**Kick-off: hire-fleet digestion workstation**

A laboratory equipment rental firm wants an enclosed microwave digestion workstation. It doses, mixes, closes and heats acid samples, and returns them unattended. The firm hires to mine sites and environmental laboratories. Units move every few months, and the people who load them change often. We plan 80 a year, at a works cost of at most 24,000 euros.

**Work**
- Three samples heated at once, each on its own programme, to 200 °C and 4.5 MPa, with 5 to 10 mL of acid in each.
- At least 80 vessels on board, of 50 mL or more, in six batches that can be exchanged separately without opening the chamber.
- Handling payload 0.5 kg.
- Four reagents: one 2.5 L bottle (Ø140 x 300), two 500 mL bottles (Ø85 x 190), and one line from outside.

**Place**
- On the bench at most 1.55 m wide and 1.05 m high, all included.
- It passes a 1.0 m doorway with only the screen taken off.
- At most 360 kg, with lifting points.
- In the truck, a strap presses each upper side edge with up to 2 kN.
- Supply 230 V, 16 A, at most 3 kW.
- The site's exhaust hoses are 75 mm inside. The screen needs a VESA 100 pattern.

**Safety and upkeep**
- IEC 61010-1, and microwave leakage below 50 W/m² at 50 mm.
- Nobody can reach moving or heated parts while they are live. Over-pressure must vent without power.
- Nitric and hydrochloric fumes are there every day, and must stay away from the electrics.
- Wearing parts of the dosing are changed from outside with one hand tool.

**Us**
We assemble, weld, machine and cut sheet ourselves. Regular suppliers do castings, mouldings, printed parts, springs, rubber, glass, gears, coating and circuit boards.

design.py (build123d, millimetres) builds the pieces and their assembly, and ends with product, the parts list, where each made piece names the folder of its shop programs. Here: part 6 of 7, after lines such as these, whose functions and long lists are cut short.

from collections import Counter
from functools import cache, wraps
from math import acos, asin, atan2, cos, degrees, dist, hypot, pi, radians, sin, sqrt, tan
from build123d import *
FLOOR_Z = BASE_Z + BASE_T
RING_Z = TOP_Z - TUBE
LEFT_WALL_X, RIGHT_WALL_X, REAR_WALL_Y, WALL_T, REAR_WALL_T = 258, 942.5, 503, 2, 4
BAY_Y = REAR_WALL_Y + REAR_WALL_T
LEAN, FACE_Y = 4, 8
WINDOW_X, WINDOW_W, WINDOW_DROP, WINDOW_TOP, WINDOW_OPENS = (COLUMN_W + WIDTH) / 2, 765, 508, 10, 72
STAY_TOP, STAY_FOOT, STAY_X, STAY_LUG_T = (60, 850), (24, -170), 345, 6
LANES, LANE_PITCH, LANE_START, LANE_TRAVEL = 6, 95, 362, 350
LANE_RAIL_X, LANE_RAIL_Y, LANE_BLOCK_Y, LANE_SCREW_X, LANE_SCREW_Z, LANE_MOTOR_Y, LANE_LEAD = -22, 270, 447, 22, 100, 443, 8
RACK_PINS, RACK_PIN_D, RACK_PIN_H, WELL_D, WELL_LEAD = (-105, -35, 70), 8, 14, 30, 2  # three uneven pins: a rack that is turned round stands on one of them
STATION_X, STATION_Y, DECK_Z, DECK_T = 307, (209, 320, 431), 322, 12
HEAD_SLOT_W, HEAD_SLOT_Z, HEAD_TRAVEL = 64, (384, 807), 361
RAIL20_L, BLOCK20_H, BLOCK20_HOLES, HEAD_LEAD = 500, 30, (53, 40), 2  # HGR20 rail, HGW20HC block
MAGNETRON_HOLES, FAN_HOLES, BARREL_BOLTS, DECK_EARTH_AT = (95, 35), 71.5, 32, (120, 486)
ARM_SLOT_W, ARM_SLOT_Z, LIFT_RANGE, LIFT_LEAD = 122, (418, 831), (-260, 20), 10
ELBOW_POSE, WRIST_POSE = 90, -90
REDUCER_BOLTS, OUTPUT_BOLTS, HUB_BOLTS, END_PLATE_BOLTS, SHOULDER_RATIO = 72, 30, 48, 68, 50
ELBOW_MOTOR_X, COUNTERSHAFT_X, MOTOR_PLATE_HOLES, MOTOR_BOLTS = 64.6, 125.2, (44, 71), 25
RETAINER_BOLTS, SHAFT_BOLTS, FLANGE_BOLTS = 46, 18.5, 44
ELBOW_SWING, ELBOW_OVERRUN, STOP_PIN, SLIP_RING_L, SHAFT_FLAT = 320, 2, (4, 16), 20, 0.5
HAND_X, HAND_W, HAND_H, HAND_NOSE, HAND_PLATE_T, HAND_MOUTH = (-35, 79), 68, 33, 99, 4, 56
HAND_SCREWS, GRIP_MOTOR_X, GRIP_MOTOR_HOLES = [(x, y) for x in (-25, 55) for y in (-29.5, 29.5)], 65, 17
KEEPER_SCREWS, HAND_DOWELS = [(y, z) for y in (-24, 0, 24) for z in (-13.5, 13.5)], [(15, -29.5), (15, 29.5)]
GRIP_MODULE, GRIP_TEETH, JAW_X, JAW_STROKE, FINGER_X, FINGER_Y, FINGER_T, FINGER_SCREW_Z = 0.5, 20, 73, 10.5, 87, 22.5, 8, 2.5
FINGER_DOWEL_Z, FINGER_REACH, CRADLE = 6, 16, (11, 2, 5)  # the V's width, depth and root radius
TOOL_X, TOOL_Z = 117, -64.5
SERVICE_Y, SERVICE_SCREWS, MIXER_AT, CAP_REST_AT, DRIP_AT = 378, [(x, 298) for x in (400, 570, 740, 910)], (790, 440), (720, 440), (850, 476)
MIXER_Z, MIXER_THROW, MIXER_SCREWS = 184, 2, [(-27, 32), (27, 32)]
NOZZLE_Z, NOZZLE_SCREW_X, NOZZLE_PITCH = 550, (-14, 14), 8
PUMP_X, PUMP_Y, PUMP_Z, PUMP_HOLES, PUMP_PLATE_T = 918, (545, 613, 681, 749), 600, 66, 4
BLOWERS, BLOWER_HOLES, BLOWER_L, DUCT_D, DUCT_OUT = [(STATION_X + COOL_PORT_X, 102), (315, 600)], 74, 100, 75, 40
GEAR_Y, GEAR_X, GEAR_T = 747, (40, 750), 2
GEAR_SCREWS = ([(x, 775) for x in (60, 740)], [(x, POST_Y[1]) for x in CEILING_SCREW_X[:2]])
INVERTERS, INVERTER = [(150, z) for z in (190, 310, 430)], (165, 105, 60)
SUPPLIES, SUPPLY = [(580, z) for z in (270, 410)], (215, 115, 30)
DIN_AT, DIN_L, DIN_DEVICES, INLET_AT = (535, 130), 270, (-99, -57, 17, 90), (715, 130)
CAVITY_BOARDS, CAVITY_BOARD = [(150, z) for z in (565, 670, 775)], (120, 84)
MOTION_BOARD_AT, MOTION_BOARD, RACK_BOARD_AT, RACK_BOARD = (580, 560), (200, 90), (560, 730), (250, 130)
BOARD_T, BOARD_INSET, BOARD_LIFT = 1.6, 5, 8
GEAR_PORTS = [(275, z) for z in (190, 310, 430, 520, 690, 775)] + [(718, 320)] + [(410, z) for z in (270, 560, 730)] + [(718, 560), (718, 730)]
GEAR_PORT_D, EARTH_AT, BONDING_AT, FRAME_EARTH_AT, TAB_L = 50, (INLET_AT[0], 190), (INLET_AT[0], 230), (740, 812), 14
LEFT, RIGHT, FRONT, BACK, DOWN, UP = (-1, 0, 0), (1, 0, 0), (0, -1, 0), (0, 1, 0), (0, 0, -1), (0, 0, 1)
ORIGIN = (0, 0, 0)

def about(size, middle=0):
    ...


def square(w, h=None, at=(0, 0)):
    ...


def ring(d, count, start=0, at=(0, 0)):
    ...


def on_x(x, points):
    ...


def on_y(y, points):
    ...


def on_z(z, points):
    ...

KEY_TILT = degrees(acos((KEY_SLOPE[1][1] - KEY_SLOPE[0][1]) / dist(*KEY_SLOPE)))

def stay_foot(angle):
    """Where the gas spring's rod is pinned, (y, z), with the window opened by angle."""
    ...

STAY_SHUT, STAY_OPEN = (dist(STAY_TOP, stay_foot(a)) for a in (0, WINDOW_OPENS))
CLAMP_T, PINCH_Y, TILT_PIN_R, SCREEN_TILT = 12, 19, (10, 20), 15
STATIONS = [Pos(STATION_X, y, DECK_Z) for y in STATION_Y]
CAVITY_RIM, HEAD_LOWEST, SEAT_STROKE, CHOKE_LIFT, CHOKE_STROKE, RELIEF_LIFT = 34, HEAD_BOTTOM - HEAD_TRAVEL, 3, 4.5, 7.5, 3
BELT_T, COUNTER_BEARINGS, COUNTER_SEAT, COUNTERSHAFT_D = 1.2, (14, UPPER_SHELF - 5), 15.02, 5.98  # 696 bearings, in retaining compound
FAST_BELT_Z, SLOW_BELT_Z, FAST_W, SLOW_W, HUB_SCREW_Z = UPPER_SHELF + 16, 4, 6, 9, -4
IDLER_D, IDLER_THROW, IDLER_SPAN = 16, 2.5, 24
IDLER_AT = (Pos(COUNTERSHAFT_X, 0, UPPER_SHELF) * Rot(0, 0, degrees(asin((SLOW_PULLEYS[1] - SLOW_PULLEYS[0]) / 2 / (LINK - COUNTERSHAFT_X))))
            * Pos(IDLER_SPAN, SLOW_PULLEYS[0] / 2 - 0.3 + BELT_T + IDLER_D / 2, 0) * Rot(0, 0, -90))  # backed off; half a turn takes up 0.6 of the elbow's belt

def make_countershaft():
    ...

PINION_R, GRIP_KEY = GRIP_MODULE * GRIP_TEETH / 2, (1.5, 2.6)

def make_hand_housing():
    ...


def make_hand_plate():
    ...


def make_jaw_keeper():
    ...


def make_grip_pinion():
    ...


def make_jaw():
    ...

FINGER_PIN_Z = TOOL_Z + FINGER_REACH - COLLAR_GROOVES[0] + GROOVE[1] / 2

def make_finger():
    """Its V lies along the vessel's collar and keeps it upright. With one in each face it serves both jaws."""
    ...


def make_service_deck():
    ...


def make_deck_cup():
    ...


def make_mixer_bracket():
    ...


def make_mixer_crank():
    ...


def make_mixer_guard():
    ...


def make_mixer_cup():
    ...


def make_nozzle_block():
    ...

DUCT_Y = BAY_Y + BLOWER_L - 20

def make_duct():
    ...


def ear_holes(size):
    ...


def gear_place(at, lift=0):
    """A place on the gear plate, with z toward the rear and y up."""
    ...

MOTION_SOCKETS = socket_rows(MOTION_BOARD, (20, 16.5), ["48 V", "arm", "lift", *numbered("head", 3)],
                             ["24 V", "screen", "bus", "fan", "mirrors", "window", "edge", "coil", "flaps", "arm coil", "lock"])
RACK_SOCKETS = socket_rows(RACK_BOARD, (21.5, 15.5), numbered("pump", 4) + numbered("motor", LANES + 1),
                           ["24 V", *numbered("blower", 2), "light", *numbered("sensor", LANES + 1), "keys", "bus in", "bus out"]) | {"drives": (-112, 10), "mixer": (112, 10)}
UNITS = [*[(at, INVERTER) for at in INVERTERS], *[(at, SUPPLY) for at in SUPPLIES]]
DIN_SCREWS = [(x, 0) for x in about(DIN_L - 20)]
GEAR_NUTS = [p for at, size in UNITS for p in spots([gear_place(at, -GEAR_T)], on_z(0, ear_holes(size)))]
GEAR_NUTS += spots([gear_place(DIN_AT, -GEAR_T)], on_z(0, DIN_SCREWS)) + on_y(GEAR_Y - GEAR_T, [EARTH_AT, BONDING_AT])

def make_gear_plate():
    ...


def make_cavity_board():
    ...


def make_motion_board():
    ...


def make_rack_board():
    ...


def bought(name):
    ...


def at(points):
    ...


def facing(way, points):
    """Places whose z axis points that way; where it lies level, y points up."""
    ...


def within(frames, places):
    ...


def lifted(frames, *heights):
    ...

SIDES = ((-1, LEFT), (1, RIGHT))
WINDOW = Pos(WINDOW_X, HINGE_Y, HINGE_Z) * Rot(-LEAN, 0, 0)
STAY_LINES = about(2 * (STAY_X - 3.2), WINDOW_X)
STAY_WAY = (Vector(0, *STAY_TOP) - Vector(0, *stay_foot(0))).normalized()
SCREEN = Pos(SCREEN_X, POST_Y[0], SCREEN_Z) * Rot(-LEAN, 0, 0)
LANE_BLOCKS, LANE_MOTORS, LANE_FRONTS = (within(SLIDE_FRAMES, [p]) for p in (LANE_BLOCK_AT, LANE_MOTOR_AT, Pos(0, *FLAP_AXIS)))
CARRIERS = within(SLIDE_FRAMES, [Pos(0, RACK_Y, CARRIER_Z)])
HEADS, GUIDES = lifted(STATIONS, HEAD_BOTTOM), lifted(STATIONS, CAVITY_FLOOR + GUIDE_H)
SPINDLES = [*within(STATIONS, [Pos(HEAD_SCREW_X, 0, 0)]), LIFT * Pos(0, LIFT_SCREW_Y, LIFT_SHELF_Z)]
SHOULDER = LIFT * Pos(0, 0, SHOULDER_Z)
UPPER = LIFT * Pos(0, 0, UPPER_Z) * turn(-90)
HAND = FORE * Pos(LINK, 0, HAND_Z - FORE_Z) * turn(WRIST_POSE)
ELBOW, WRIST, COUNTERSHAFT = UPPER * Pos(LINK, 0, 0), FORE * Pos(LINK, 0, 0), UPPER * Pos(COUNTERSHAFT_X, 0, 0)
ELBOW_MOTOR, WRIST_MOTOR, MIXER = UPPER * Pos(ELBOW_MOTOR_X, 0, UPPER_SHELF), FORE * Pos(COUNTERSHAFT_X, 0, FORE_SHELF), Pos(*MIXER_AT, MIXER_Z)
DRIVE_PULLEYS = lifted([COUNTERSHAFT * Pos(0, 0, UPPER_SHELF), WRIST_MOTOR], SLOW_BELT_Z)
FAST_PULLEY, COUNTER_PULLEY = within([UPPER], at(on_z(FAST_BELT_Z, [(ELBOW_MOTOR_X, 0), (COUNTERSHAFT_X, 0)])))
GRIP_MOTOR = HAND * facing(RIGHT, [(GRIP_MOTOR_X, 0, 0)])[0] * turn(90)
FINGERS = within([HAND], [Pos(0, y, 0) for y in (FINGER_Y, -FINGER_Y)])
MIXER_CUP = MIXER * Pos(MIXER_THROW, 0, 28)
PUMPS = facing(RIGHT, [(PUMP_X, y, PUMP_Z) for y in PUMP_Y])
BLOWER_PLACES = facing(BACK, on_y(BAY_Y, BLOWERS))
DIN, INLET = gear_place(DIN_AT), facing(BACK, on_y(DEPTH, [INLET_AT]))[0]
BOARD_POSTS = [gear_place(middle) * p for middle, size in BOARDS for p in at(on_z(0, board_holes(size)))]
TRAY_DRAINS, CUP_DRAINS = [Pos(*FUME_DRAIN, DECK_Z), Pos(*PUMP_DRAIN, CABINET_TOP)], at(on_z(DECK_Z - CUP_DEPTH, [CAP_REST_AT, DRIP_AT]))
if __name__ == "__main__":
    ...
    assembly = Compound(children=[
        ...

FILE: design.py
        *[p * bought("Flat motor screw") for p in within((ELBOW_MOTOR, WRIST_MOTOR, MIXER), at(on_z(3, ring(MOTOR_BOLTS, 3, 60))))],  # Flat motor screw
        ELBOW_MOTOR * bought("Elbow motor"),  # Elbow motor-1
        ELBOW_MOTOR * bought("Elbow rotor"),  # Elbow rotor-1
        WRIST_MOTOR * bought("Wrist motor"),  # Wrist motor-1
        WRIST_MOTOR * bought("Wrist rotor"),  # Wrist rotor-1
        COUNTERSHAFT * Pos(0, 0, COUNTER_BEARINGS[0]) * make_countershaft(),  # Countershaft-1
        *[p * bought("Countershaft bearing inner ring") for p in lifted([COUNTERSHAFT], *COUNTER_BEARINGS)],  # Countershaft bearing inner ring
        *[p * bought("Countershaft bearing outer ring") for p in lifted([COUNTERSHAFT], *COUNTER_BEARINGS)],  # Countershaft bearing outer ring
        FAST_PULLEY * bought("Elbow motor pulley"),  # Elbow motor pulley-1
        FAST_PULLEY * bought("Motor belt"),  # Motor belt-1
        COUNTER_PULLEY * bought("Countershaft pulley"),  # Countershaft pulley-1
        *[p * bought("Drive pulley") for p in DRIVE_PULLEYS],  # Drive pulley
        *[p * bought("Joint belt") for p in DRIVE_PULLEYS],  # Joint belt
        FAST_PULLEY * facing(RIGHT, [(3 - SHAFT_FLAT + 4, 0, HUB_SCREW_Z)])[0] * bought("Pulley set screw"),  # Pulley set screw-1
        UPPER * IDLER_AT * bought("Idler hub"),  # Idler hub-1
        UPPER * IDLER_AT * bought("Idler roller"),  # Idler roller-1
        UPPER * IDLER_AT * Pos(IDLER_THROW, 0, 10) * bought("Idler screw"),  # Idler screw-1

        HAND * make_hand_housing(),  # Hand housing-1
        HAND * Pos(0, 0, HAND_H / 2) * make_hand_plate(),  # Hand plate-1
        HAND * Pos(0, 0, HAND_H / 2) * bought("Hand bush"),  # Hand bush-1
        *[HAND * p * bought("Hand plate screw") for p in facing(DOWN, on_z(HAND_H / 2, ring(FLANGE_BOLTS, 4, 45)))],  # Hand plate screw
        *[HAND * p * bought("Hand screw") for p in facing(DOWN, on_z(7 - HAND_H / 2, HAND_SCREWS))],  # Hand screw
        *[HAND * p * bought("Flange dowel") for p in at(on_z(HAND_H / 2, ring(FLANGE_BOLTS, 2)))],  # Flange dowel
        *[HAND * p * bought("Hand dowel") for p in at(on_z(HAND_H / 2 - 6, HAND_DOWELS))],  # Hand dowel
        GRIP_MOTOR * bought("Grip motor"),  # Grip motor-1
        GRIP_MOTOR * bought("Grip rotor"),  # Grip rotor-1
        *[HAND * p * bought("Grip motor screw") for p in facing(RIGHT, [(JAW_X - 0.1, y, 0) for y in about(GRIP_MOTOR_HOLES)])],  # Grip motor screw
        GRIP_MOTOR * Pos(0, 0, 5.8) * make_grip_pinion(),  # Grip pinion-1
        *[HAND * Rot(a, 0, 0) * make_jaw() for a in (0, 180)],  # Jaw
        HAND * Pos(HAND_X[1], 0, 0) * make_jaw_keeper(),  # Jaw keeper-1
        *[HAND * p * bought("Keeper screw") for p in facing(RIGHT, on_x(HAND_X[1] + 3, KEEPER_SCREWS))],  # Keeper screw
        *[p * make_finger() for p in FINGERS],  # Finger
        *[p * bought("Finger screw") for p in within(FINGERS, facing(RIGHT, [(FINGER_X + 10, 0, z) for z in about(2 * FINGER_SCREW_Z)]))],  # Finger screw
        *[p * bought("Finger dowel") for p in within(FINGERS, facing(RIGHT, [(FINGER_X - 5, 0, z) for z in about(2 * FINGER_DOWEL_Z)]))],  # Finger dowel
        *[p * facing(way, [(TOOL_X, side * FINGER_T / 2, FINGER_PIN_Z)])[0] * bought("Finger pin") for p, side, way in zip(FINGERS, (-1, 1), (FRONT, BACK))],  # Finger pin

        Pos() * make_service_deck(),  # Service deck-1
        *[p * bought("Service deck screw") for p in facing(FRONT, on_y(REAR_WALL_Y - 3, SERVICE_SCREWS))],  # Service deck screw
        *[p * make_deck_cup() for p in at(on_z(DECK_Z, [CAP_REST_AT, DRIP_AT]))],  # Deck cup
        CUP_DRAINS[0] * bought("Cup elbow"),  # Cup elbow-1
        CUP_DRAINS[1] * bought("Cup tee"),  # Cup tee-1
        Pos(*MIXER_AT, DECK_Z) * bought("Mixer grommet"),  # Mixer grommet-1
        MIXER * make_mixer_bracket(),  # Mixer bracket-1
        *[MIXER * p * bought("Mixer screw") for p in facing(FRONT, on_y(REAR_WALL_Y - MIXER_AT[1] - 3, MIXER_SCREWS))],  # Mixer screw
        MIXER * bought("Mixer motor"),  # Mixer motor-1
        MIXER * bought("Mixer rotor"),  # Mixer rotor-1
        MIXER * Pos(0, 0, 3) * make_mixer_guard(),  # Mixer guard-1
        MIXER * Pos(0, 0, 4) * make_mixer_crank(),  # Mixer crank-1
        MIXER * facing(LEFT, [(-15, 0, 11)])[0] * bought("Set screw"),  # Set screw-1
        MIXER_CUP * Pos(0, 0, -7) * bought("Mixer bearing inner ring"),  # Mixer bearing inner ring-1
        MIXER_CUP * Pos(0, 0, -7) * bought("Mixer bearing outer ring"),  # Mixer bearing outer ring-1
        MIXER_CUP * make_mixer_cup(),  # Mixer cup-1
        Pos(*DRIP_AT, NOZZLE_Z) * make_nozzle_block(),  # Nozzle block-1
        *[p * bought("Nozzle screw") for p in facing(FRONT, [(DRIP_AT[0] + x, DRIP_AT[1] - 13, NOZZLE_Z) for x in NOZZLE_SCREW_X])],  # Nozzle screw
        *[p * bought("Pump") for p in PUMPS],  # Pump
        *[p * bought("Pump rotor") for p in PUMPS],  # Pump rotor
        *[p * Pos(0, y, 3) * bought("Pump screw") for p in PUMPS for y in about(PUMP_HOLES)],  # Pump screw
        *[p * bought("Blower") for p in BLOWER_PLACES],  # Blower
        *[p * bought("Blower screw") for p in within(BLOWER_PLACES, at(on_z(4, square(BLOWER_HOLES))))],  # Blower screw
        *[p * make_duct() for p in lifted(BLOWER_PLACES, DUCT_Y - BAY_Y)],  # Duct

        Pos() * make_gear_plate(),  # Gear plate-1
        *[p * bought("Gear floor screw") for p in at(on_z(FLOOR_Z + GEAR_T, GEAR_SCREWS[0]))],  # Gear floor screw
        *[p * bought("Gear top screw") for p in facing(DOWN, on_z(RING_Z - GEAR_T, GEAR_SCREWS[1]))],  # Gear top screw
        *[gear_place(middle) * bought("Inverter") for middle in INVERTERS],  # Inverter
        gear_place(SUPPLIES[0]) * bought("Servo supply"),  # Servo supply-1
        gear_place(SUPPLIES[1]) * bought("Control supply"),  # Control supply-1
        *[gear_place(middle, 2) * Pos(*p) * bought("Unit screw") for middle, size in UNITS for p in ear_holes(size)],  # Unit screw
        *[DIN * Pos(*p, 1) * bought("Unit screw") for p in DIN_SCREWS],  # Unit screw
        DIN * bought("Din rail"),  # Din rail-1
        DIN * Pos(DIN_DEVICES[0], 0, 0) * bought("Breaker"),  # Breaker-1
        DIN * Pos(DIN_DEVICES[1], 0, 0) * bought("Contactor"),  # Contactor-1
        DIN * Pos(DIN_DEVICES[2], 0, 0) * bought("Terminals"),  # Terminals-1
        DIN * Pos(DIN_DEVICES[3], 0, 0) * bought("Arm contactor"),  # Arm contactor-1
        *[p * bought("Earth stud") for p in (gear_place(EARTH_AT), gear_place(BONDING_AT), Pos(*FRAME_EARTH_AT, FLOOR_Z), Pos(*DECK_EARTH_AT, DECK_Z))],  # Earth stud
        *[p * bought("Gear nut") for p in facing(FRONT, GEAR_NUTS)],  # Gear nut
        *[gear_place(port) * bought("Gear grommet") for port in GEAR_PORTS],  # Gear grommet
        *[p * bought("Standoff") for p in lifted(BOARD_POSTS, -GEAR_T)],  # Standoff
        *[gear_place(middle, BOARD_LIFT) * make_cavity_board() for middle in CAVITY_BOARDS],  # Cavity board
        gear_place(MOTION_BOARD_AT, BOARD_LIFT) * make_motion_board(),  # Motion board-1
        gear_place(RACK_BOARD_AT, BOARD_LIFT) * make_rack_board(),  # Rack board-1
        *[p * bought("Board screw") for p in lifted(BOARD_POSTS, BOARD_LIFT + BOARD_T)],  # Board screw
    ])
    COUNT = Counter(copy.label for copy in assembly.children)

    def every(*names):
        return [f"{name}-{k + 1}" for name in names for k in range(COUNT[name])]

    def share(k, parts, *names):
        """The copies that belong to the k-th of several like modules."""
        return [f"{name}-{k * (COUNT[name] // parts) + j + 1}" for name in names for j in range(COUNT[name] // parts)]

    def inserts(k):
        return every("Insert")[4 * k:4 * k + 4]

    def one(name, k=0):
        return f"{name}-{k + 1}"

    def slide(k, *names):
        return share(k, LANES + 1, *names)

    def lane(k, *names):
        return share(k, LANES, *names)

    def head(k, *names):
        return share(k, 3, *names)

    def spindle(k, *names):
        return share(k, 4, *names)

    def link(k, *names):
        return share(k, 2, *names)

    def joined(how, firsts, seconds):
        """Joins each of the first copies to its share of the second."""
        return [[a, seconds[k * len(seconds) // len(firsts)], how] for k, a in enumerate(firsts)]

    def point(place, *offset):
        return [round(c, 3) for c in (place * Pos(*offset or ORIGIN)).position]

    def joint(name, kind, on, place, axis, span=None, moves=None, **more):
        return {"name": name, "type": kind, "on": on, "moves": moves or name, "at": point(place), "axis": list(axis), **({"range": list(span)} if span else {}), **more}

    def put(copies, way=UP, travel=80):
        return {"put": copies if isinstance(copies, list) else [copies], "from": list(way), "travel": travel}

    def steer(copies, *moves):
        return {"put": copies if isinstance(copies, list) else [copies], "path": [[c * length for c in way] for way, length in moves]}

    def group(name, *steps):
        return {"group": name, "steps": list(steps)}

    def each(names, way=UP, travel=80):
        """One step for all copies of each name."""
        return [put(every(name), way, travel) for name in names]

    SLIDES = [*[f"rack {k + 1}" for k in range(LANES)], "drawer"]
    OUT = [*[FRONT] * LANES, RIGHT]
    LEANING = tuple((Rot(-LEAN, 0, 0) * Pos(*FRONT)).position), tuple((Rot(-LEAN, 0, 0) * Pos(*BACK)).position), tuple((Rot(-LEAN, 0, 0) * Pos(*UP)).position)
    KEY_WAY = tuple((Rot(90 - KEY_TILT, 0, 0) * Pos(*UP)).position)
    STAYS = ("left stay", "right stay")
    TRANSIT, CARRY, LOAD = -50, -30, -15  # the lift's heights at which the upper link passes under the open heads, and a vessel over the racks' caps and over the fume lid

    bodies = {
        "frame": [],
        "window": every("Pane", "Stile", "Window head", "Window sill", "Window lip", "Window lug", "Hinge pin", "Switch magnet", "Lock tongue", "Tongue screw") + link(1, "Stay screw"),
        **{name: [one("Gas spring", k)] for k, name in enumerate(STAYS)},
        **{f"{name} rod": [one("Gas spring rod", k)] for k, name in enumerate(STAYS)},
        "screen": every("Screen bezel", "Display", "Screen back", "Vesa insert", "Panel computer", "Computer screw", "Bezel screw", "Screen clamp", "Vesa screw", "Pinch screw"),
        **{name: slide(k, "Lane block", "Saddle", "Saddle screw", "Lane nut", "Lane nut screw", "Carrier", "Carrier screw")
           + (lane(k, "Rack pin", "Rack", "Vessel", "Cap") if k < LANES else every("Drawer front", "Safety edge", "Drawer shelf", "Shelf screw", "Spill tray", "Large bottle", "Small bottle"))
           for k, name in enumerate(SLIDES)},
        **{f"{name} spindle": slide(k, "Lane spindle") for k, name in enumerate(SLIDES)},
        **{f"flap {k + 1}": lane(k, "Flap", "Flap magnet") for k in range(LANES)},
        **{f"head {k + 1}": spindle(k, "Nut screw") + head(k, "Head nut", "Head block", "Head carriage", "Head block screw", "Head cover", "Head cover screw", "Head barrel", "Barrel screw",
                                                          "Head ring", "Diaphragm", "Thrust pad", "Load cell", "Plunger", "Disc springs", "Relief screw", "Head flag", "Flag screw") for k in range(3)},
        **{f"choke {k + 1}": head(k, "Choke", "Skirt seal", "Pressure jacket") for k in range(3)},
        **{f"head {k + 1} spindle": spindle(k, "Support sleeve", "Coupling", "Tail bearing inner ring") + head(k, "Head rotor", "Head spindle") for k in range(3)},
        "lift spindle": spindle(3, "Support sleeve", "Coupling", "Tail bearing inner ring") + every("Lift rotor", "Lift spindle"),
        "carriage": spindle(3, "Nut screw") + every("Lift nut", "Lift block", "Lift carriage", "Lift block screw", "Tail screw", "Shoulder housing", "Shoulder lid", "Shoulder lid screw", "Reducer case",
                                                    "Reducer screw", "Rotor bearing outer ring", "Shoulder stator", "Motor end plate", "End plate screw", "Shoulder drive", "Drive screw"),
        "shoulder rotor": every("Wave generator", "Rotor shaft", "Rotor bearing inner ring", "Shoulder rotor", "Encoder ring"),
        "upper arm": every("Reducer output", "Shoulder hub", "Output screw", "Wire tube", "Output encoder ring", "Upper link", "Hub screw", "Upper lid", "Upper collar", "Bearing spacer", "Elbow motor",
                           "Countershaft bearing outer ring", "Motor belt", "Idler hub", "Idler screw")
        + link(0, "Link lid screw", "Collar screw", "Joint bearing outer ring", "Bearing retainer", "Retainer screw", "Motor plate", "Motor plate screw", "Joint belt") + share(0, 3, "Flat motor screw"),
        "elbow rotor": every("Elbow rotor", "Elbow motor pulley", "Pulley set screw"),
        "idler": every("Idler roller"),
        "countershaft": every("Countershaft", "Countershaft bearing inner ring", "Countershaft pulley") + link(0, "Drive pulley"),
        "forearm": every("Forearm", "Forearm lid", "Forearm collar", "Stop pin", "Wrist plug", "Elbow shaft", "Elbow flange screw", "Wrist motor")
        + link(0, "Joint bearing inner ring", "Joint pulley", "Pulley screw", "Pulley dowel", "Slip ring")
        + link(1, "Link lid screw", "Collar screw", "Joint bearing outer ring", "Bearing retainer", "Retainer screw", "Motor plate", "Motor plate screw", "Joint belt") + share(1, 3, "Flat motor screw"),
        "wrist rotor": every("Wrist rotor") + link(1, "Drive pulley"),
        "hand": every("Wrist shaft", "Hand housing", "Hand plate", "Hand bush", "Hand plate screw", "Hand screw", "Flange dowel", "Hand dowel", "Grip motor", "Grip motor screw", "Jaw keeper", "Keeper screw")
        + link(1, "Joint bearing inner ring", "Joint pulley", "Pulley screw", "Pulley dowel", "Slip ring"),
        "grip rotor": every("Grip rotor", "Grip pinion"),
        **{name: link(k, "Jaw", "Finger", "Finger screw", "Finger dowel", "Finger pin") for k, name in enumerate(("right jaw", "left jaw"))},
        "mixer": every("Mixer rotor", "Mixer crank", "Set screw", "Mixer bearing outer ring"),
        "mixer cup": every("Mixer cup", "Mixer bearing inner ring"),
        **{f"pump {k + 1}": [one("Pump rotor", k)] for k in range(len(PUMP_Y))},
    }

    # Welds: MIG on plinth and frame, TIG on the window, the upper cover, the drawer and the cavities, spot welds at the earth tabs.
    joins = [
        *[[rail, tube, "weld"] for rail in every("Plinth rail") for tube in every("Plinth side", "Plinth drain side", "Plinth cross tube")],
        *joined("weld", every("Corner pad"), every("Plinth rail")), *joined("weld", every("Middle pad"), every("Plinth rail")),
        *joined("weld", every("Lifting block"), every("Top side")),
        *joined("weld", every("Post", "Screen post", "Front bulkhead", "Rear wall", "Right wall", "Partition", "Reagent cabinet"), every("Base plate")),
        *joined("weld", ["Post-1", "Post-2", "Post-3", "Screen post-1"], every("Top side")),
        *[[tube, side, "weld"] for tube in every("Top rail", "Top cross tube") for side in every("Top side")],
        *joined("weld", ["Top rail-1", "Top cross tube-1", "Left wall-1"], every("Wall tube")),
        *joined("weld", ["Post-1", "Screen post-1", "Top rail-1", *every("Front bearer", "Right wall", "Hinge lug", "Stay lug")], every("Front bulkhead")),
        *joined("weld", every("Top cross tube", "Rear bearer", "Left wall", "Right wall", "Partition", "Fume baffle", "Reagent cabinet", "Pump plate", "Pump hood"), every("Rear wall")),
        ["Front bearer-1", "Post-1", "weld"], *joined("weld", every("Pump plate", "Pump hood"), every("Reagent cabinet")),
        *joined("weld", 2 * every("Cabinet cheek"), every("Right wall", "Base plate")), *joined("weld", every("Drive cover side"), every("Drive cover")),
        *joined("glue", every("Drive cover side"), every("Base plate")),  # silicone sealant
        *joined("glue", every("Rear foam", "Side foam"), every("Pump hood")), ["Pump tray-1", "Reagent cabinet-1", "rests"],
        ["Switch box-1", "Right wall-1", "glue"], ["Cable seal-1", "Rear wall-1", "glue"], ["Wall seal-1", "Cavity deck-1", "glue"], *joined("press", every("Port grommet"), every("Port plate")),
        *joined("weld", every("Cover end"), every("Upper cover")), *joined("press", every("Cover nut"), every("Cover end")),
        *joined("glue", every("Switch well", "Port plate"), every("Right skin")), ["Power switch-1", "Switch well-1", "snap"],
        *joined("weld", every("Earth tab"), every("Left skin", "Right skin", "Top skin", "Rear skin")), ["Post bush-1", "Screen post-1", "press"], ["Hand bush-1", "Hand plate-1", "press"],
        *joined("glue", every("Fascia panel", "Fascia pillar", "Key"), every("Key rail")), *joined("glue", every("Key contact"), every("Key")),
        *joined("press", every("Vesa insert"), every("Screen back")),  # these inserts and the next are knurled and melted in
        *[[insert, moulding, "press"] for k, moulding in enumerate(every("Lower cover", "Fascia panel", "Fascia pillar")) for insert in inserts(k)],
        *[[rail, stile, "weld"] for rail in every("Window head", "Window sill") for stile in every("Stile")],
        ["Window lip-1", "Window sill-1", "weld"], *joined("weld", every("Window lug"), every("Stile")), *joined("press", every("Hinge pin"), every("Stile")),
        *joined("glue", every("Stile", "Window head", "Window sill"), every("Pane")),  # with foam tape that lets the polycarbonate grow; its thickness isn't drawn
        ["Switch magnet-1", "Window sill-1", "glue"], *joined("glue", every("Flap magnet"), every("Flap")), ["Safety edge-1", "Drawer front-1", "glue"],
        ["Screen arm-1", "Screen flange-1", "weld"], ["Tube plug-1", "Screen arm-1", "press"], *joined("press", every("Tilt pin"), every("Screen arm")), ["Drawer front-1", "Drawer shelf-1", "weld"],
        *joined("press", every("Lane bush"), every("Front block")), *joined("press", every("Flap pin"), every("Front block")[:LANES]),
        *joined("press", every("Rack pin"), every("Carrier")[:LANES]), *joined("rests", every("Rack"), every("Carrier")[:LANES]),
        *joined("rests", every("Vessel"), every("Rack")), *joined("rests", every("Cap"), every("Vessel")),
        ["Spill tray-1", "Drawer shelf-1", "rests"], *joined("rests", every("Large bottle", "Small bottle"), every("Spill tray")),
        *joined("weld", every("Cavity flange"), every("Cavity tube")), *joined("weld", every("Cavity floor"), every("Cavity tube")),
        *joined("weld", every("Waveguide wall"), every("Cavity floor")), *joined("weld", every("Waveguide lid"), every("Waveguide wall")),
        *joined("weld", every("Waveguide wall"), every("Cavity tube")), *joined("weld", every("Waveguide lid"), every("Cavity tube")),
        *joined("press", every("Magnetron stud"), every("Waveguide lid")), *joined("rests", every("Pedestal"), every("Cavity floor")),
        *joined("glue", every("Pressure jacket"), every("Choke")),  # gas-tight, with fluorosilicone
        *joined("glue", every("Guide window"), every("Cavity floor")),  # all round, with an alumina cement that stands the lid's welding
        *joined("glue", every("Air valve", "Manifold plug", "Manifold elbow"), every("Cooling manifold")), *joined("press", every("Lift dowel"), every("Base plate")),
        *joined("clamp", every("Coupling"), every("Head spindle", "Lift spindle")), *joined("clamp", every("Coupling"), every("Head rotor", "Lift rotor")),
        *joined("glue", every("Lower head bellows"), every("Cavity deck")), *joined("glue", every("Upper head bellows"), every("Head cap plate")),
        *[join for name in ("Lower", "Upper") for join in joined("glue", every(f"{name} head bellows"), every("Head carriage"))],
        *joined("glue", 2 * every("Lower lift bellows"), every("Lift shelf", "Shoulder housing")), *joined("glue", 2 * every("Upper lift bellows"), every("Lift cap plate", "Shoulder lid")),
        *joined("press", every("Tail bearing outer ring"), every("Head cap plate", "Lift cap plate")),  # the screws' ends float in the inner rings
        *joined("press", every("Wave generator", "Rotor bearing inner ring"), every("Rotor shaft")), *joined("glue", every("Shoulder rotor", "Encoder ring"), every("Rotor shaft")),
        *joined("press", every("Rotor bearing outer ring"), every("Shoulder housing", "Motor end plate")),
        ["Shoulder stator-1", "Shoulder housing-1", "glue"], ["Wire tube-1", "Shoulder hub-1", "glue"], ["Output encoder ring-1", "Wire tube-1", "glue"],
        *joined("glue", every("Slip ring"), every("Elbow shaft", "Wrist shaft")), *joined("press", every("Pulley dowel"), every("Elbow shaft", "Wrist shaft")), ["Stop pin-1", "Forearm-1", "press"],
        *joined("press", every("Flange dowel"), every("Wrist shaft")), *joined("press", every("Hand dowel"), every("Hand housing")),
        *joined("glue", every("Finger dowel"), every("Jaw")), *joined("glue", every("Finger pin"), every("Finger")),  # retaining compound
        *joined("press", every("Joint bearing outer ring"), every("Upper link", "Forearm")), *joined("press", every("Joint bearing inner ring"), every("Elbow shaft", "Wrist shaft")),
        *joined("glue", every("Countershaft bearing outer ring"), every("Upper link")), ["Grip pinion-1", "Grip rotor-1", "glue"],
        *joined("glue", [*every("Countershaft bearing inner ring"), "Countershaft pulley-1", "Drive pulley-1"], every("Countershaft")), ["Drive pulley-2", "Wrist rotor-1", "glue"],  # the flats carry the torque
        ["Mixer bearing outer ring-1", "Mixer crank-1", "press"], ["Mixer cup-1", "Mixer bearing inner ring-1", "rests"], ["Mixer guard-1", "Mixer bracket-1", "glue"],
        *joined("rests", every("Deck cup"), every("Service deck")), *joined("glue", every("Duct"), every("Blower")),
        *joined("press", every("Ceiling nut"), every("Ceiling")), *joined("press", every("Inlet nut"), every("Rear skin")),
        *joined("press", every("Standoff", "Gear nut"), every("Gear plate")), *joined("clamp", every("Breaker", "Contactor", "Terminals", "Arm contactor"), every("Din rail")),
    ]

    joints = [
        joint("lift", "slide", "frame", SHOULDER, UP, LIFT_RANGE, "carriage"),
        joint("shoulder", "hinge", "carriage", SHOULDER, UP, (-90, 90), "upper arm", after={"lift": TRANSIT}),  # the controller keeps the links off the walls: the left one is met at -68
        joint("elbow", "hinge", "upper arm", ELBOW, UP, about(ELBOW_SWING, -ELBOW_POSE), "forearm"),  # the stop pin lies just beyond each end
        joint("wrist", "hinge", "forearm", WRIST, UP, about(360, -WRIST_POSE), "hand"),
        joint("right jaw", "slide", "hand", FINGERS[0], LEFT, (0, JAW_STROKE)),
        joint("left jaw", "slide", "hand", FINGERS[1], RIGHT, (0, JAW_STROKE)),
        joint("lift spindle", "hinge", "frame", SPINDLES[3], UP),
        joint("shoulder rotor", "hinge", "carriage", SHOULDER, UP),
        joint("elbow rotor", "hinge", "upper arm", ELBOW_MOTOR, UP),
        joint("countershaft", "hinge", "upper arm", COUNTERSHAFT, UP),
        joint("idler", "hinge", "upper arm", UPPER * IDLER_AT, UP),
        joint("wrist rotor", "hinge", "forearm", WRIST_MOTOR, UP),
        joint("grip rotor", "hinge", "hand", GRIP_MOTOR, FRONT, (0, degrees(JAW_STROKE / PINION_R))),
        *[joint(f"head {k + 1}", "slide", "frame", HEADS[k], UP, (-HEAD_TRAVEL, 0)) for k in range(3)],
        *[joint(f"head {k + 1} spindle", "hinge", "frame", SPINDLES[k], UP) for k in range(3)],
        *[joint(f"choke {k + 1}", "slide", "frame", STATIONS[k], UP, (-CHOKE_STROKE, 0)) for k in range(3)],
        *[joint(name, "slide", "frame", CARRIERS[k], OUT[k], (0, LANE_TRAVEL)) for k, name in enumerate(SLIDES)],
        *[joint(f"{name} spindle", "hinge", "frame", LANE_MOTORS[k], OUT[k]) for k, name in enumerate(SLIDES)],
        *[joint(f"flap {k + 1}", "hinge", "frame", LANE_FRONTS[k], RIGHT, (0, 80)) for k in range(LANES)],
        joint("mixer", "hinge", "frame", MIXER, UP),
        joint("mixer cup", "hinge", "mixer", MIXER_CUP, UP),
        *[joint(f"pump {k + 1}", "hinge", "frame", place, RIGHT) for k, place in enumerate(PUMPS)],
        joint("window", "hinge", "frame", WINDOW, LEFT, (0, WINDOW_OPENS), holds_by=["Gas spring-1", "Gas spring rod-1"]),
        *[joint(name, "hinge", "frame", Pos(x, *STAY_TOP), LEFT, (0, 75)) for name, x in zip(STAYS, STAY_LINES)],
        *[joint(f"{name} rod", "slide", name, Pos(x, *stay_foot(0)), -STAY_WAY, (-10, STAY_OPEN - STAY_SHUT)) for name, x in zip(STAYS, STAY_LINES)],
        joint("screen", "hinge", "frame", SCREEN, RIGHT, about(2 * SCREEN_TILT, LEAN), holds_by=["Screen clamp-1", "Screen arm-1"]),
    ]

    couples = [
        {"follows": "lift spindle", "drive": "lift", "ratio": -360 / LIFT_LEAD, "between": ["Lift spindle-1", "Lift nut-1"], "unit": True},
        {"follows": "shoulder rotor", "drive": "shoulder", "ratio": -SHOULDER_RATIO, "between": ["Wave generator-1", "Reducer output-1"], "unit": True},
        {"follows": "countershaft", "drive": "elbow", "between": ["Drive pulley-1", "Joint pulley-1"], "belt": "Joint belt-1"},
        {"follows": "elbow rotor", "drive": "countershaft", "between": ["Elbow motor pulley-1", "Countershaft pulley-1"], "belt": "Motor belt-1"},
        {"follows": "wrist rotor", "drive": "wrist", "between": ["Drive pulley-2", "Joint pulley-2"], "belt": "Joint belt-2"},
        {"follows": "right jaw", "drive": "grip rotor", "ratio": radians(PINION_R), "between": ["Jaw-1", "Grip pinion-1"]},
        {"follows": "left jaw", "drive": "grip rotor", "ratio": radians(PINION_R), "between": ["Jaw-2", "Grip pinion-1"]},
        *[{"follows": f"head {k + 1} spindle", "drive": f"head {k + 1}", "ratio": -360 / HEAD_LEAD, "between": head(k, "Head spindle", "Head nut"), "unit": True} for k in range(3)],
        *[{"follows": f"{name} spindle", "drive": name, "ratio": -360 / LANE_LEAD, "between": slide(k, "Lane spindle", "Lane nut"), "unit": True} for k, name in enumerate(SLIDES)],
    ]

    drives = [
        {"joint": "lift", "by": every("Lift motor", "Lift rotor"), "rated": 320, "peak": 900, "speed": 150, "brake": True},
        {"joint": "shoulder", "by": every("Shoulder stator", "Shoulder rotor"), "rated": 10, "peak": 18, "speed": 120},
        {"joint": "elbow", "by": every("Elbow motor", "Elbow rotor"), "rated": 4.6, "peak": 10, "speed": 150},
        {"joint": "wrist", "by": every("Wrist motor", "Wrist rotor"), "rated": 0.9, "peak": 2, "speed": 180},
        {"joint": "grip rotor", "by": every("Grip motor", "Grip rotor"), "rated": 0.3, "peak": 0.5, "speed": 240},
        *[{"joint": f"head {k + 1}", "by": head(k, "Head motor", "Head rotor"), "rated": 1200, "peak": 1800, "speed": 40} for k in range(3)],
        *[{"joint": name, "by": slide(k, "Lane motor", "Lane spindle"), "rated": 50, "peak": 120, "speed": 80} for k, name in enumerate(SLIDES)],
        {"joint": "mixer", "by": every("Mixer motor", "Mixer rotor"), "rated": 0.2, "peak": 0.4, "speed": 3600},
        *[{"joint": f"pump {k + 1}", "by": [one("Pump", k), one("Pump rotor", k)], "rated": 0.3, "peak": 0.4, "speed": 1200} for k in range(len(PUMP_Y))],
    ]

    def buffers(k, end):
        return every("Head buffer", "Buffer")[5 * end:5 * end + 5][k:k + 1 + k // 3]

    def spindle_steps(k, name):
        """A screw in its support, with the motor under the plate."""
        return [put(spindle(k, "Screw support", "Support sleeve")), put(spindle(k, "Support screw")), put(one(f"{name} spindle", k % 3)), put(spindle(k, "Coupling"), DOWN),
                put(spindle(k, "Motor stool"), DOWN), put([one(f"{name} motor", k % 3), one(f"{name} rotor", k % 3)], DOWN),
                steer(spindle(k, "Stool screw"), (DOWN, 205), (RIGHT, 150)), put(buffers(k, 0))]

    def cap_steps(k, plate):
        return [group(f"cap {k}", put(plate), put(spindle(k, "Tail bearing inner ring", "Tail bearing outer ring"), DOWN), put(buffers(k, 1), DOWN)), put(f"@cap {k}")]

    def station_steps(k):
        return [
            put(head(k, "Head column")), put(head(k, "Column screw"), DOWN), put(head(k, "Head rail"), RIGHT), put(head(k, "Head rail screw"), RIGHT),
            put(head(k, "Head sensor"), BACK), put(head(k, "Head sensor nut"), FRONT, 20), *spindle_steps(k, "Head"),
            group(f"head carriage {k}", put(head(k, "Head carriage")), put(head(k, "Head block"), LEFT), put(head(k, "Head block screw"), RIGHT), put(head(k, "Head nut")), put(spindle(k, "Nut screw")),
                  put(head(k, "Head flag"), FRONT), put(head(k, "Flag screw"), FRONT)),
            put(f"@head carriage {k}", UP, 200), *cap_steps(k, head(k, "Head cap plate")), put(head(k, "Cap plate screw")),
            put(head(k, "Lower head bellows", "Upper head bellows"), RIGHT, 200),
            group(f"waveguide lid {k}", put(head(k, "Waveguide lid")), put(head(k, "Magnetron stud"), DOWN)),
            group(f"cavity {k}", put(head(k, "Cavity floor")), put(head(k, "Cavity tube")), put(head(k, "Waveguide wall"), LEFT), put(head(k, "Guide window")), put(f"@waveguide lid {k}"), put(head(k, "Cavity flange")),
                  put(head(k, "Magnetron fan"), LEFT), put(head(k, "Fan screw"), LEFT), put(head(k, "Fan nut"), RIGHT),
                  put(head(k, "Magnetron"), UP, 140), put(head(k, "Magnetron nut"), UP, 120), put(head(k, "Infrared sensor", "Tuning screw"), DOWN), put(head(k, "Tuning nut"), DOWN)),
            put(f"@cavity {k}", DOWN, 250), put(head(k, "Cavity screw")),
        ]

    def closure_steps(k):
        return [group(f"closure {k}", put(head(k, "Head barrel")), put(head(k, "Disc springs"), DOWN), put(head(k, "Plunger"), DOWN), put(head(k, "Relief screw")),
                      *[put(head(k, name), DOWN) for name in ("Load cell", "Thrust pad", "Diaphragm", "Head ring")]),
                steer(f"@closure {k}", (DOWN, 130), (FRONT, 500))]

    def slide_steps(k):
        out, back = OUT[k], -Vector(OUT[k])
        enter = ((UP, 15), (out, 520))
        return [
            steer(slide(k, "Lane rail"), *enter), put(slide(k, "Lane rail screw"), UP, 40), put(slide(k, "Lane block"), out, 520),
            group(f"saddle {k}", put(slide(k, "Saddle")), put(slide(k, "Lane nut"), back), put(slide(k, "Lane nut screw"), back)),
            group(f"lane drive {k}", put(slide(k, "Motor bracket")), put(slide(k, "Lane motor", "Lane spindle"), back, 450), put(slide(k, "Lane motor screw"), out), put(slide(k, "Lane sensor"), back),
                  put(slide(k, "Lane sensor nut"), out), put(slide(k, "Lane stop"), out), put(f"@saddle {k}", out, 450)),
            steer(f"@lane drive {k}", *enter), put(slide(k, "Bracket screw"), UP, 70), put(slide(k, "Saddle screw"), UP, 70),
        ]

    def front_steps(k):
        flap = [put(lane(k, "Flap"), FRONT), put(lane(k, "Flap magnet"), BACK), put(lane(k, "Flap pin"), RIGHT)] if k < LANES else []
        return [group(f"lane front {k}", put(slide(k, "Front block")), put(slide(k, "Lane bush"), OUT[k]), *flap), put(f"@lane front {k}", OUT[k], 100)]

    def joint_steps(k, below):
        """Bearings, shaft, pulley and motor of the elbow (0) or the wrist (1), in the link that carries them."""
        lower, upper = (put(list(rings)) for rings in zip(link(k, "Joint bearing inner ring"), link(k, "Joint bearing outer ring")))
        shaft, retainer = put(below, DOWN), [put(link(k, "Bearing retainer")), put(link(k, "Retainer screw"))]
        # The wrist's inner rings touch, and back each other. The elbow's stand apart: its shaft is pressed in while a tube still reaches the lower one,
        # and the upper bearing follows under a flat sleeve that bears on both its rings, with both links propped.
        pressing = [lower, upper, *retainer, shaft] if k else [lower, shaft, put("Bearing spacer-1"), upper, *retainer]
        return [*pressing, put(link(k, "Slip ring", "Pulley dowel")), put(link(k, "Joint pulley")), put(link(k, "Pulley screw"))]

    def motor_steps(k, name, *pulley):
        return [group(f"{name} drive", put(link(k, "Motor plate")), put(every(f"{name} motor", f"{name} rotor"), DOWN), put(share(k, 3, "Flat motor screw")), *pulley),
                put(f"@{name} drive"), put(link(k, "Motor plate screw"))]

    def wound(copies):
        return {"put": copies, "in_place": "wound"}

    order = [
        group("plinth", put("Plinth rail-1"), put("Plinth side-1", LEFT), put("Plinth drain side-1", RIGHT), put("Plinth cross tube-1"), put("Plinth rail-2", BACK),
              *each(["Corner pad", "Middle pad", "Foot"], DOWN), put(every("Drain nipple"), RIGHT)),
        put("@plinth"),
        group("frame", *each(["Base plate", "Post", "Screen post", "Front bulkhead", "Rear wall", "Right wall", "Partition", "Front bearer", "Rear bearer", "Left wall", "Fume baffle", "Reagent cabinet",
                              "Pump plate", "Pump hood", "Cabinet cheek"], UP, 900),
              *[group(f"top side {k}", put(one("Top side", k)), put(one("Lifting block", 2 * k), FRONT), put(one("Lifting block", 2 * k + 1), BACK)) for k in range(2)],
              put(["@top side 0", "@top side 1"], UP, 900), *each(["Top rail", "Top cross tube", "Wall tube"], UP, 900), *each(["Hinge lug", "Stay lug"], FRONT)),
        put("@frame"), put("Tube grommet-1", FRONT, 40), put(every("Tube grommet")[1:], BACK, 40), put([*every("Drain grommet"), "Cabinet grommet-1"], UP, 40), put("Cabinet grommet-2", LEFT, 40),
        put(every("Bulkhead grommet", "Cable seal"), BACK, 40), put(["Wall grommet-1", "Lead grommet-3"], FRONT, 40),
        steer(share(0, 4, "Plinth screw"), (UP, 50), (BACK, 40), (LEFT, 400)), steer(share(1, 4, "Plinth screw"), (UP, 50), (FRONT, 150)), steer(link(1, "Plinth screw"), (UP, 50), (BACK, 100)),
        group("manifold", put("Cooling manifold-1"), put("Manifold plug-1", FRONT), put(every("Air valve"))),
        group("stations", put("Cavity deck-1"), put("Earth stud-4"), *[step for k in range(3) for step in station_steps(k)], put("@manifold", DOWN), put(every("Manifold screw"), DOWN)),
        put("@stations", LEFT, 400), steer([one("Deck screw", k) for k in (0, 1, 3, 4)], (UP, 40), (LEFT, 250)),
        steer("Wall seal-1", (RIGHT, 30), (UP, 100), (FRONT, 550)), put("Manifold elbow-1", DOWN, 20),
        steer("Fume tray-1", (FRONT, 15), (UP, 100), (FRONT, 500)), steer("Deck screw-3", (UP, 100), (FRONT, 150)),
        steer("Tray drain-1", (DOWN, 40), (LEFT, 350)), steer(every("Choke spring"), (UP, 100), (FRONT, 500)),
        *[group(f"choke {k}", put(head(k, "Choke")), put(head(k, "Skirt seal"), DOWN), put(head(k, "Pressure jacket"), DOWN)) for k in range(3)],
        *[steer(copies, (UP, 290), (FRONT, 500)) for copies in ([f"@choke {k}" for k in range(3)], every("Pedestal"))],
        steer("Fume lid-1", (FRONT, 5), (UP, 80), (FRONT, 500)), steer(every("Fume lid screw"), (UP, 100), (FRONT, 500)),
        *[step for k in range(3) for step in closure_steps(k)], *[steer(every(name), (UP, 50), (FRONT, 500)) for name in ("Barrel screw", "Head cover", "Head cover screw")],
        *[step for k in range(LANES) for step in slide_steps(k)], put("Switch box-1", FRONT, 300), put(every("Spring post"), UP, 40),
        group("fascia", put("Key rail-1"), put(every("Key"), KEY_WAY), steer(every("Key contact"), (-Vector(KEY_WAY), 6), (BACK, 60)), put(every("Flap switch"), BACK), put(every("Flap switch screw"), DOWN),
              *each(["Key board", "Key board screw"], BACK), put("Fascia panel-1", LEFT), put("Fascia pillar-1", RIGHT), put(inserts(1) + inserts(2), BACK), *each(["Window switch", "Switch screw"]), put(every("Switch nut"), DOWN, 20)),
        put("@fascia", FRONT, 120), steer(link(0, "Panel screw"), (BACK, 50), (LEFT, 350)), steer(link(1, "Panel screw"), (BACK, 40), (UP, 80), (FRONT, 200)), steer(every("Pillar screw"), (BACK, 60), (RIGHT, 60)),
        *[step for k in range(LANES) for step in front_steps(k)], steer(every("Front block screw")[:2 * LANES], (UP, 360), (FRONT, 150)), steer(every("Flap spring"), (UP, 30), (BACK, 20), (UP, 300), (FRONT, 200)),
        *[steer(every(name), (UP, 360), (FRONT, 500)) for name in ("Drip post", "Drip tray", "Tray screw")],
        *[group(f"carrier {k}", put(slide(k, "Carrier")), put(lane(k, "Rack pin"))) for k in range(LANES)],
        steer([f"@carrier {k}" for k in range(LANES)], (UP, 280), (FRONT, 500)), steer(every("Carrier screw")[:2 * LANES], (UP, 300), (FRONT, 500)),
        group("mixer", put("Mixer bracket-1"), put(every("Mixer motor", "Mixer rotor"), DOWN), put(share(2, 3, "Flat motor screw")), put("Mixer guard-1"), put("Mixer crank-1"), put("Set screw-1", LEFT),
              put(every("Mixer bearing inner ring", "Mixer bearing outer ring")), put("Mixer cup-1")),
        steer("@mixer", (UP, 250), (FRONT, 550)), steer(every("Mixer screw"), (FRONT, 20), (UP, 200), (FRONT, 500)),
        group("service deck", *each(["Service deck", "Deck cup", "Mixer grommet"]), put(every("Cup elbow", "Cup tee"), DOWN)), steer("@service deck", (FRONT, 15), (UP, 145), (FRONT, 550)),
        steer(every("Service deck screw"), (FRONT, 10), (DOWN, 25), (FRONT, 150), (UP, 150), (FRONT, 400)), *each(["Nozzle block", "Nozzle screw"], FRONT, 550),
        *[group(f"rack {k}", put(lane(k, "Rack")), put(lane(k, "Vessel"), UP, 100), put(lane(k, "Cap"))) for k in range(LANES)],
        steer([f"@rack {k}" for k in range(LANES)], (UP, RACK_PIN_H + 2), (BACK, 4), (UP, 240), (FRONT, 450)),
        *[put([one("Pump", k), one("Pump rotor", k)], RIGHT, 120) for k in range(len(PUMP_Y))], put(every("Pump screw", "Hatch post"), RIGHT), *each(["Blower", "Blower screw"], BACK, 350),
        put("Pump tray-1", RIGHT), steer("Tray drain-2", (DOWN, 30), (RIGHT, 80)), put("Side foam-1", RIGHT), put("Rear foam-1", BACK),
        group("rotor", put("Rotor shaft-1"), put("Shoulder rotor-1"), put(link(0, "Rotor bearing inner ring", "Rotor bearing outer ring"), DOWN), put(link(1, "Rotor bearing inner ring", "Rotor bearing outer ring"))),
        group("hub", put("Shoulder hub-1"), put("Wire tube-1")),
        group("shoulder", put("Shoulder housing-1"), put("Shoulder stator-1"), put("@rotor"),
              *each(["Motor end plate", "End plate screw"]), put(every("Reducer case", "Reducer output", "Wave generator"), DOWN), put(every("Reducer screw"), DOWN), put("@hub", DOWN),
              put(every("Output screw"), DOWN), *each(["Encoder ring", "Output encoder ring", "Shoulder drive", "Drive screw", "Shoulder lid", "Shoulder lid screw"]),
              put("Lift carriage-1", BACK), put(every("Tail screw"), BACK), put("Lift nut-1", DOWN), put(spindle(3, "Nut screw"), DOWN), put(every("Lift block"), BACK), put(every("Lift block screw"), FRONT, 160)),
        group("lift", put("Lift column-1"), put("Lift foot-1", DOWN), put(link(0, "Lift end screw"), DOWN), *each(["Lift rail", "Lift rail screw", "Lift shelf"], FRONT), put(every("Lift shelf screw"), BACK),
              *spindle_steps(3, "Lift"), put("@shoulder", UP, 250), *cap_steps(3, "Lift cap plate-1"), put(link(1, "Lift end screw")), put(every("Lower lift bellows", "Upper lift bellows"), RIGHT, 200)),
        put("@lift", BACK, 500), steer(every("Lift dowel"), (UP, 40), (BACK, 350)), *[steer(link(k, "Lift foot screw"), (UP, 40), (way, 60), (BACK, 350)) for k, (_, way) in enumerate(SIDES)],
        *[put(link(k, "Lift shim"), way, 40) for k, (_, way) in enumerate(SIDES)], put(every("Tie screw"), DOWN, 30),
        *[group(f"finger {k}", put(link(k, "Finger")), put(link(k, "Finger pin"), way)) for k, way in enumerate((RIGHT, LEFT))],
        *[group(f"jaw {k}", put(link(k, "Jaw")), put(link(k, "Finger dowel"), FRONT)) for k in range(2)],
        group("gripper", put("Hand housing-1"), put(every("Hand dowel")), steer(every("Grip motor", "Grip rotor"), (BACK, 15), (UP, 60)), *each(["Grip motor screw", "Grip pinion"], FRONT),
              put(["@jaw 0", "@jaw 1"], FRONT), *each(["Jaw keeper", "Keeper screw"], FRONT), put(["@finger 0", "@finger 1"], FRONT), put(every("Finger screw"), FRONT)),
        group("hand", put("Wrist shaft-1"), *each(["Flange dowel", "Hand plate", "Hand bush", "Hand plate screw"], DOWN), put("@gripper", DOWN), put(every("Hand screw"), DOWN)),
        group("forearm", put("Forearm-1"), put("Wrist plug-1", DOWN), *joint_steps(1, "@hand"), *motor_steps(1, "Wrist", put("Drive pulley-2")), wound(link(1, "Joint belt")),
              *each(["Elbow shaft", "Elbow flange screw", "Stop pin", "Forearm collar"]), put(link(1, "Collar screw"))),
        group("countershaft", put("Countershaft-1"), put(link(0, "Countershaft bearing inner ring", "Countershaft bearing outer ring"), DOWN),
              put(link(1, "Countershaft bearing inner ring", "Countershaft bearing outer ring")), put("Drive pulley-1")),
        group("arm", put("Upper link-1"), *joint_steps(0, "@forearm"), put("@countershaft"), wound(link(0, "Joint belt")), put(every("Idler hub", "Idler roller")), put("Idler screw-1"),
              *motor_steps(0, "Elbow", put("Elbow motor pulley-1"), put("Pulley set screw-1", FRONT)), put("Countershaft pulley-1"),
              wound(every("Motor belt")), put("Upper collar-1"), put(link(0, "Collar screw")), put("Forearm lid-1", RIGHT, 100), put(link(1, "Link lid screw"))),
        steer("@arm", (DOWN, 70), (FRONT, 550)), put(every("Hub screw"), DOWN), put("Upper lid-1", FRONT, 500), steer(link(0, "Link lid screw"), (UP, 40), (FRONT, 500)),  # the lids go on once the leads are plugged
        *slide_steps(LANES), *front_steps(LANES), put(slide(LANES, "Front block screw"), UP, 70), put(every("Drawer skid"), RIGHT, 120), put(every("Skid screw"), UP, 120),
        group("gear", put("Gear plate-1"), put(every("Standoff", "Gear nut"), FRONT), *each(["Gear grommet", "Inverter", "Servo supply", "Control supply", "Din rail", "Unit screw"], BACK),
              put(every("Earth stud")[:2], BACK), *each(["Arm contactor", "Terminals", "Contactor", "Breaker"], RIGHT, 300), put(every("Cavity board", "Motion board", "Rack board"), BACK), put(every("Board screw"), BACK)),
        put("@gear", BACK, 150), put([*every("Gear floor screw"), "Earth stud-3"], UP, 30), put(every("Gear top screw"), DOWN, 30), put(every("Duct"), BACK, 300),
        group("ceiling", put("Ceiling-1"), put(every("Ceiling nut")), put(every("Light", "Camera"), DOWN), put(every("Light screw"), DOWN)),
        steer("@ceiling", (DOWN, 55), (FRONT, 500)), steer(every("Ceiling screw"), (DOWN, 45), (FRONT, 500)),
        *[steer(every(name), (DOWN, 65), (FRONT, 200)) for name in ("Shade spacer", "Light shade", "Shade screw")],
        *each(["Brow", "Brow screw", "Guard lock", "Lock screw"], FRONT),
        group("window", put("Window head-1"), put("Stile-1", LEFT), put("Stile-2", RIGHT), put("Window sill-1", LEANING[0]), put("Window lip-1", DOWN), put(every("Window lug", "Switch magnet", "Lock tongue"), LEANING[1]),
              put(every("Tongue screw"), LEANING[1])),
        put("@window", FRONT, 120), put("Hinge pin-1", LEFT, 40), put("Hinge pin-2", RIGHT, 40),
        *[steer(copies, (way, 30), (FRONT, 120)) for k, way in enumerate((RIGHT, LEFT)) for copies in (link(k, "Gas spring", "Gas spring rod"), every("Stay screw")[k::2])],
        put("Pane-1", LEANING[0]), put("Left jamb-1", LEFT, 250), put("Right jamb-1", RIGHT),
        steer(every("Left jamb screw"), (BACK, 50), (LEFT, 250)), steer(every("Right jamb screw"), (BACK, 60), (RIGHT, 60)),
        *[group(f"cover end {k}", put(link(k, "Cover end")), put(link(k, "Cover nut"), FRONT)) for k in range(2)],
        group("upper cover", put("Upper cover-1"), put(["@cover end 0", "@cover end 1"], BACK)), group("lower cover", put("Lower cover-1"), put(inserts(0), BACK)),
        put("@lower cover", FRONT), put("@upper cover", FRONT), steer(every("Cover screw"), (BACK, 50), (LEFT, 250)),
        group("right skin", put("Right skin-1"), put([*every("Port plate", "Switch well"), "Earth tab-2"], LEFT), put("Power switch-1", RIGHT), put(every("Port grommet"), LEFT)),
        put("@right skin", RIGHT), put(every("Right skin screw", "Post bush"), RIGHT), *each(["Pump window", "Hatch screw"], RIGHT),
        group("drawer", put("Drawer shelf-1"), put("Drawer front-1", RIGHT), put("Safety edge-1", LEFT, 220), put(slide(LANES, "Carrier"), DOWN), put(every("Shelf screw")), put("Spill tray-1"), put(every("Large bottle", "Small bottle"))),
        put("@drawer", RIGHT, 500), put(slide(LANES, "Carrier screw"), UP, 40),
        group("drive cover", put("Drive cover-1"), put("Drive cover side-1", FRONT), put("Drive cover side-2", BACK), put(every("Lead grommet")[:2], LEFT)),
        steer("@drive cover", (LEFT, 8), (UP, 110), (LEFT, 800)), put(every("Drive cover screw"), UP, 120),
        group("left skin", put("Left skin-1"), put("Earth tab-1", RIGHT)), put("@left skin", LEFT), put(every("Left skin screw"), LEFT),
        group("top skin", put("Top skin-1"), put("Earth tab-3", DOWN)), put("@top skin"), put(every("Top screw")),
        group("rear skin", put("Rear skin-1"), put([*every("Inlet nut"), "Earth tab-4"], FRONT), *each(["Duct grommet", "Cabinet fan screw", "Mains inlet", "Inlet screw"], BACK), *each(["Cabinet fan", "Cabinet fan nut"], FRONT)),
        put("@rear skin", BACK), put(every("Rear screw"), BACK), put(every("Lifting eye")),
        group("screen arm", *each(["Screen flange", "Screen arm", "Screen clamp", "Tube plug"], RIGHT, 280), put(every("Tilt pin"), FRONT), put(every("Pinch screw"), LEANING[2])),
        put("@screen arm", RIGHT), put(every("Screen flange screw"), RIGHT, 40),
        group("screen", put("Screen back-1"), put(every("Vesa insert"), LEANING[1]), *each(["Panel computer", "Computer screw", "Display", "Screen bezel"], LEANING[0]), put(every("Bezel screw"), LEANING[1])),
        put("@screen", LEANING[0]), put(every("Vesa screw"), LEANING[1]),
    ]

    def cable(d, *way, finish="black rubber"):
        """A cable round corners, bent to 3.4 diameters; a body's name carries the corners that follow it."""
        body, held = "frame", []
        for item in way:
            body, held = (item, held) if isinstance(item, str) else (body, [*held, (body, Vector(item))])
        legs = [(b - a).normalized() for (_, a), (_, b) in zip(held, held[1:])]
        stations = [(*held[0], legs[0])]
        for (body, corner), before, after in zip(held[1:], legs, legs[1:]):
            reach = 3.4 * d * tan(radians(before.get_angle(after)) / 2)
            stations += [(body, corner - before * reach, before), (body, corner + after * reach, after)]
        return {"d": d, "finish": finish, "through": [[body, [round(c, 2) for c in p], [round(c, 4) for c in v]] for body, p, v in [*stations, (*held[-1], legs[-1])]]}

    def along(start, *moves):
        """Corners from start on; each move sets one or more of x, y and z."""
        corners_ = [tuple(start)]
        for move in moves:
            corners_.append(tuple(move.get(axis, c) for axis, c in zip("xyz", corners_[-1])))
        return corners_

    def to(**where):
        return where

    def socket(middle, where):
        return point(gear_place(middle, BOARD_LIFT + BOARD_T), *where, 0)

    def through_port(port, k):
        """The moves from behind the gear plate to its front, in the k-th place of a port."""
        x, z = ring(8.8 * sqrt(k), 1, 137.5 * k, GEAR_PORTS[port])[0]
        return to(x=x, z=z), to(y=GEAR_Y - 30)

    def lead(middle, where, port, k, *moves):
        return along(socket(middle, where), to(y=GEAR_Y + 42 + k), *through_port(port, k), *moves)

    def jumper(d, start, end, y=GEAR_Y + 70):
        return cable(d, *along(start, to(y=y), to(x=end[0], z=end[2]), to(y=end[1])))

    def motion(name, port, k, *moves):
        return lead(MOTION_BOARD_AT, MOTION_SOCKETS[name], port, k, *moves)

    def racks(name, port, k, *moves):
        return lead(RACK_BOARD_AT, RACK_SOCKETS[name], port, k, *moves)

    def on(place, *points):
        return [point(place, *p) for p in points]

    def clipped(k, x, z=0):
        """A terminal on the face of a device on the top-hat rail."""
        return point(DIN, DIN_DEVICES[k] + x, z, 50)
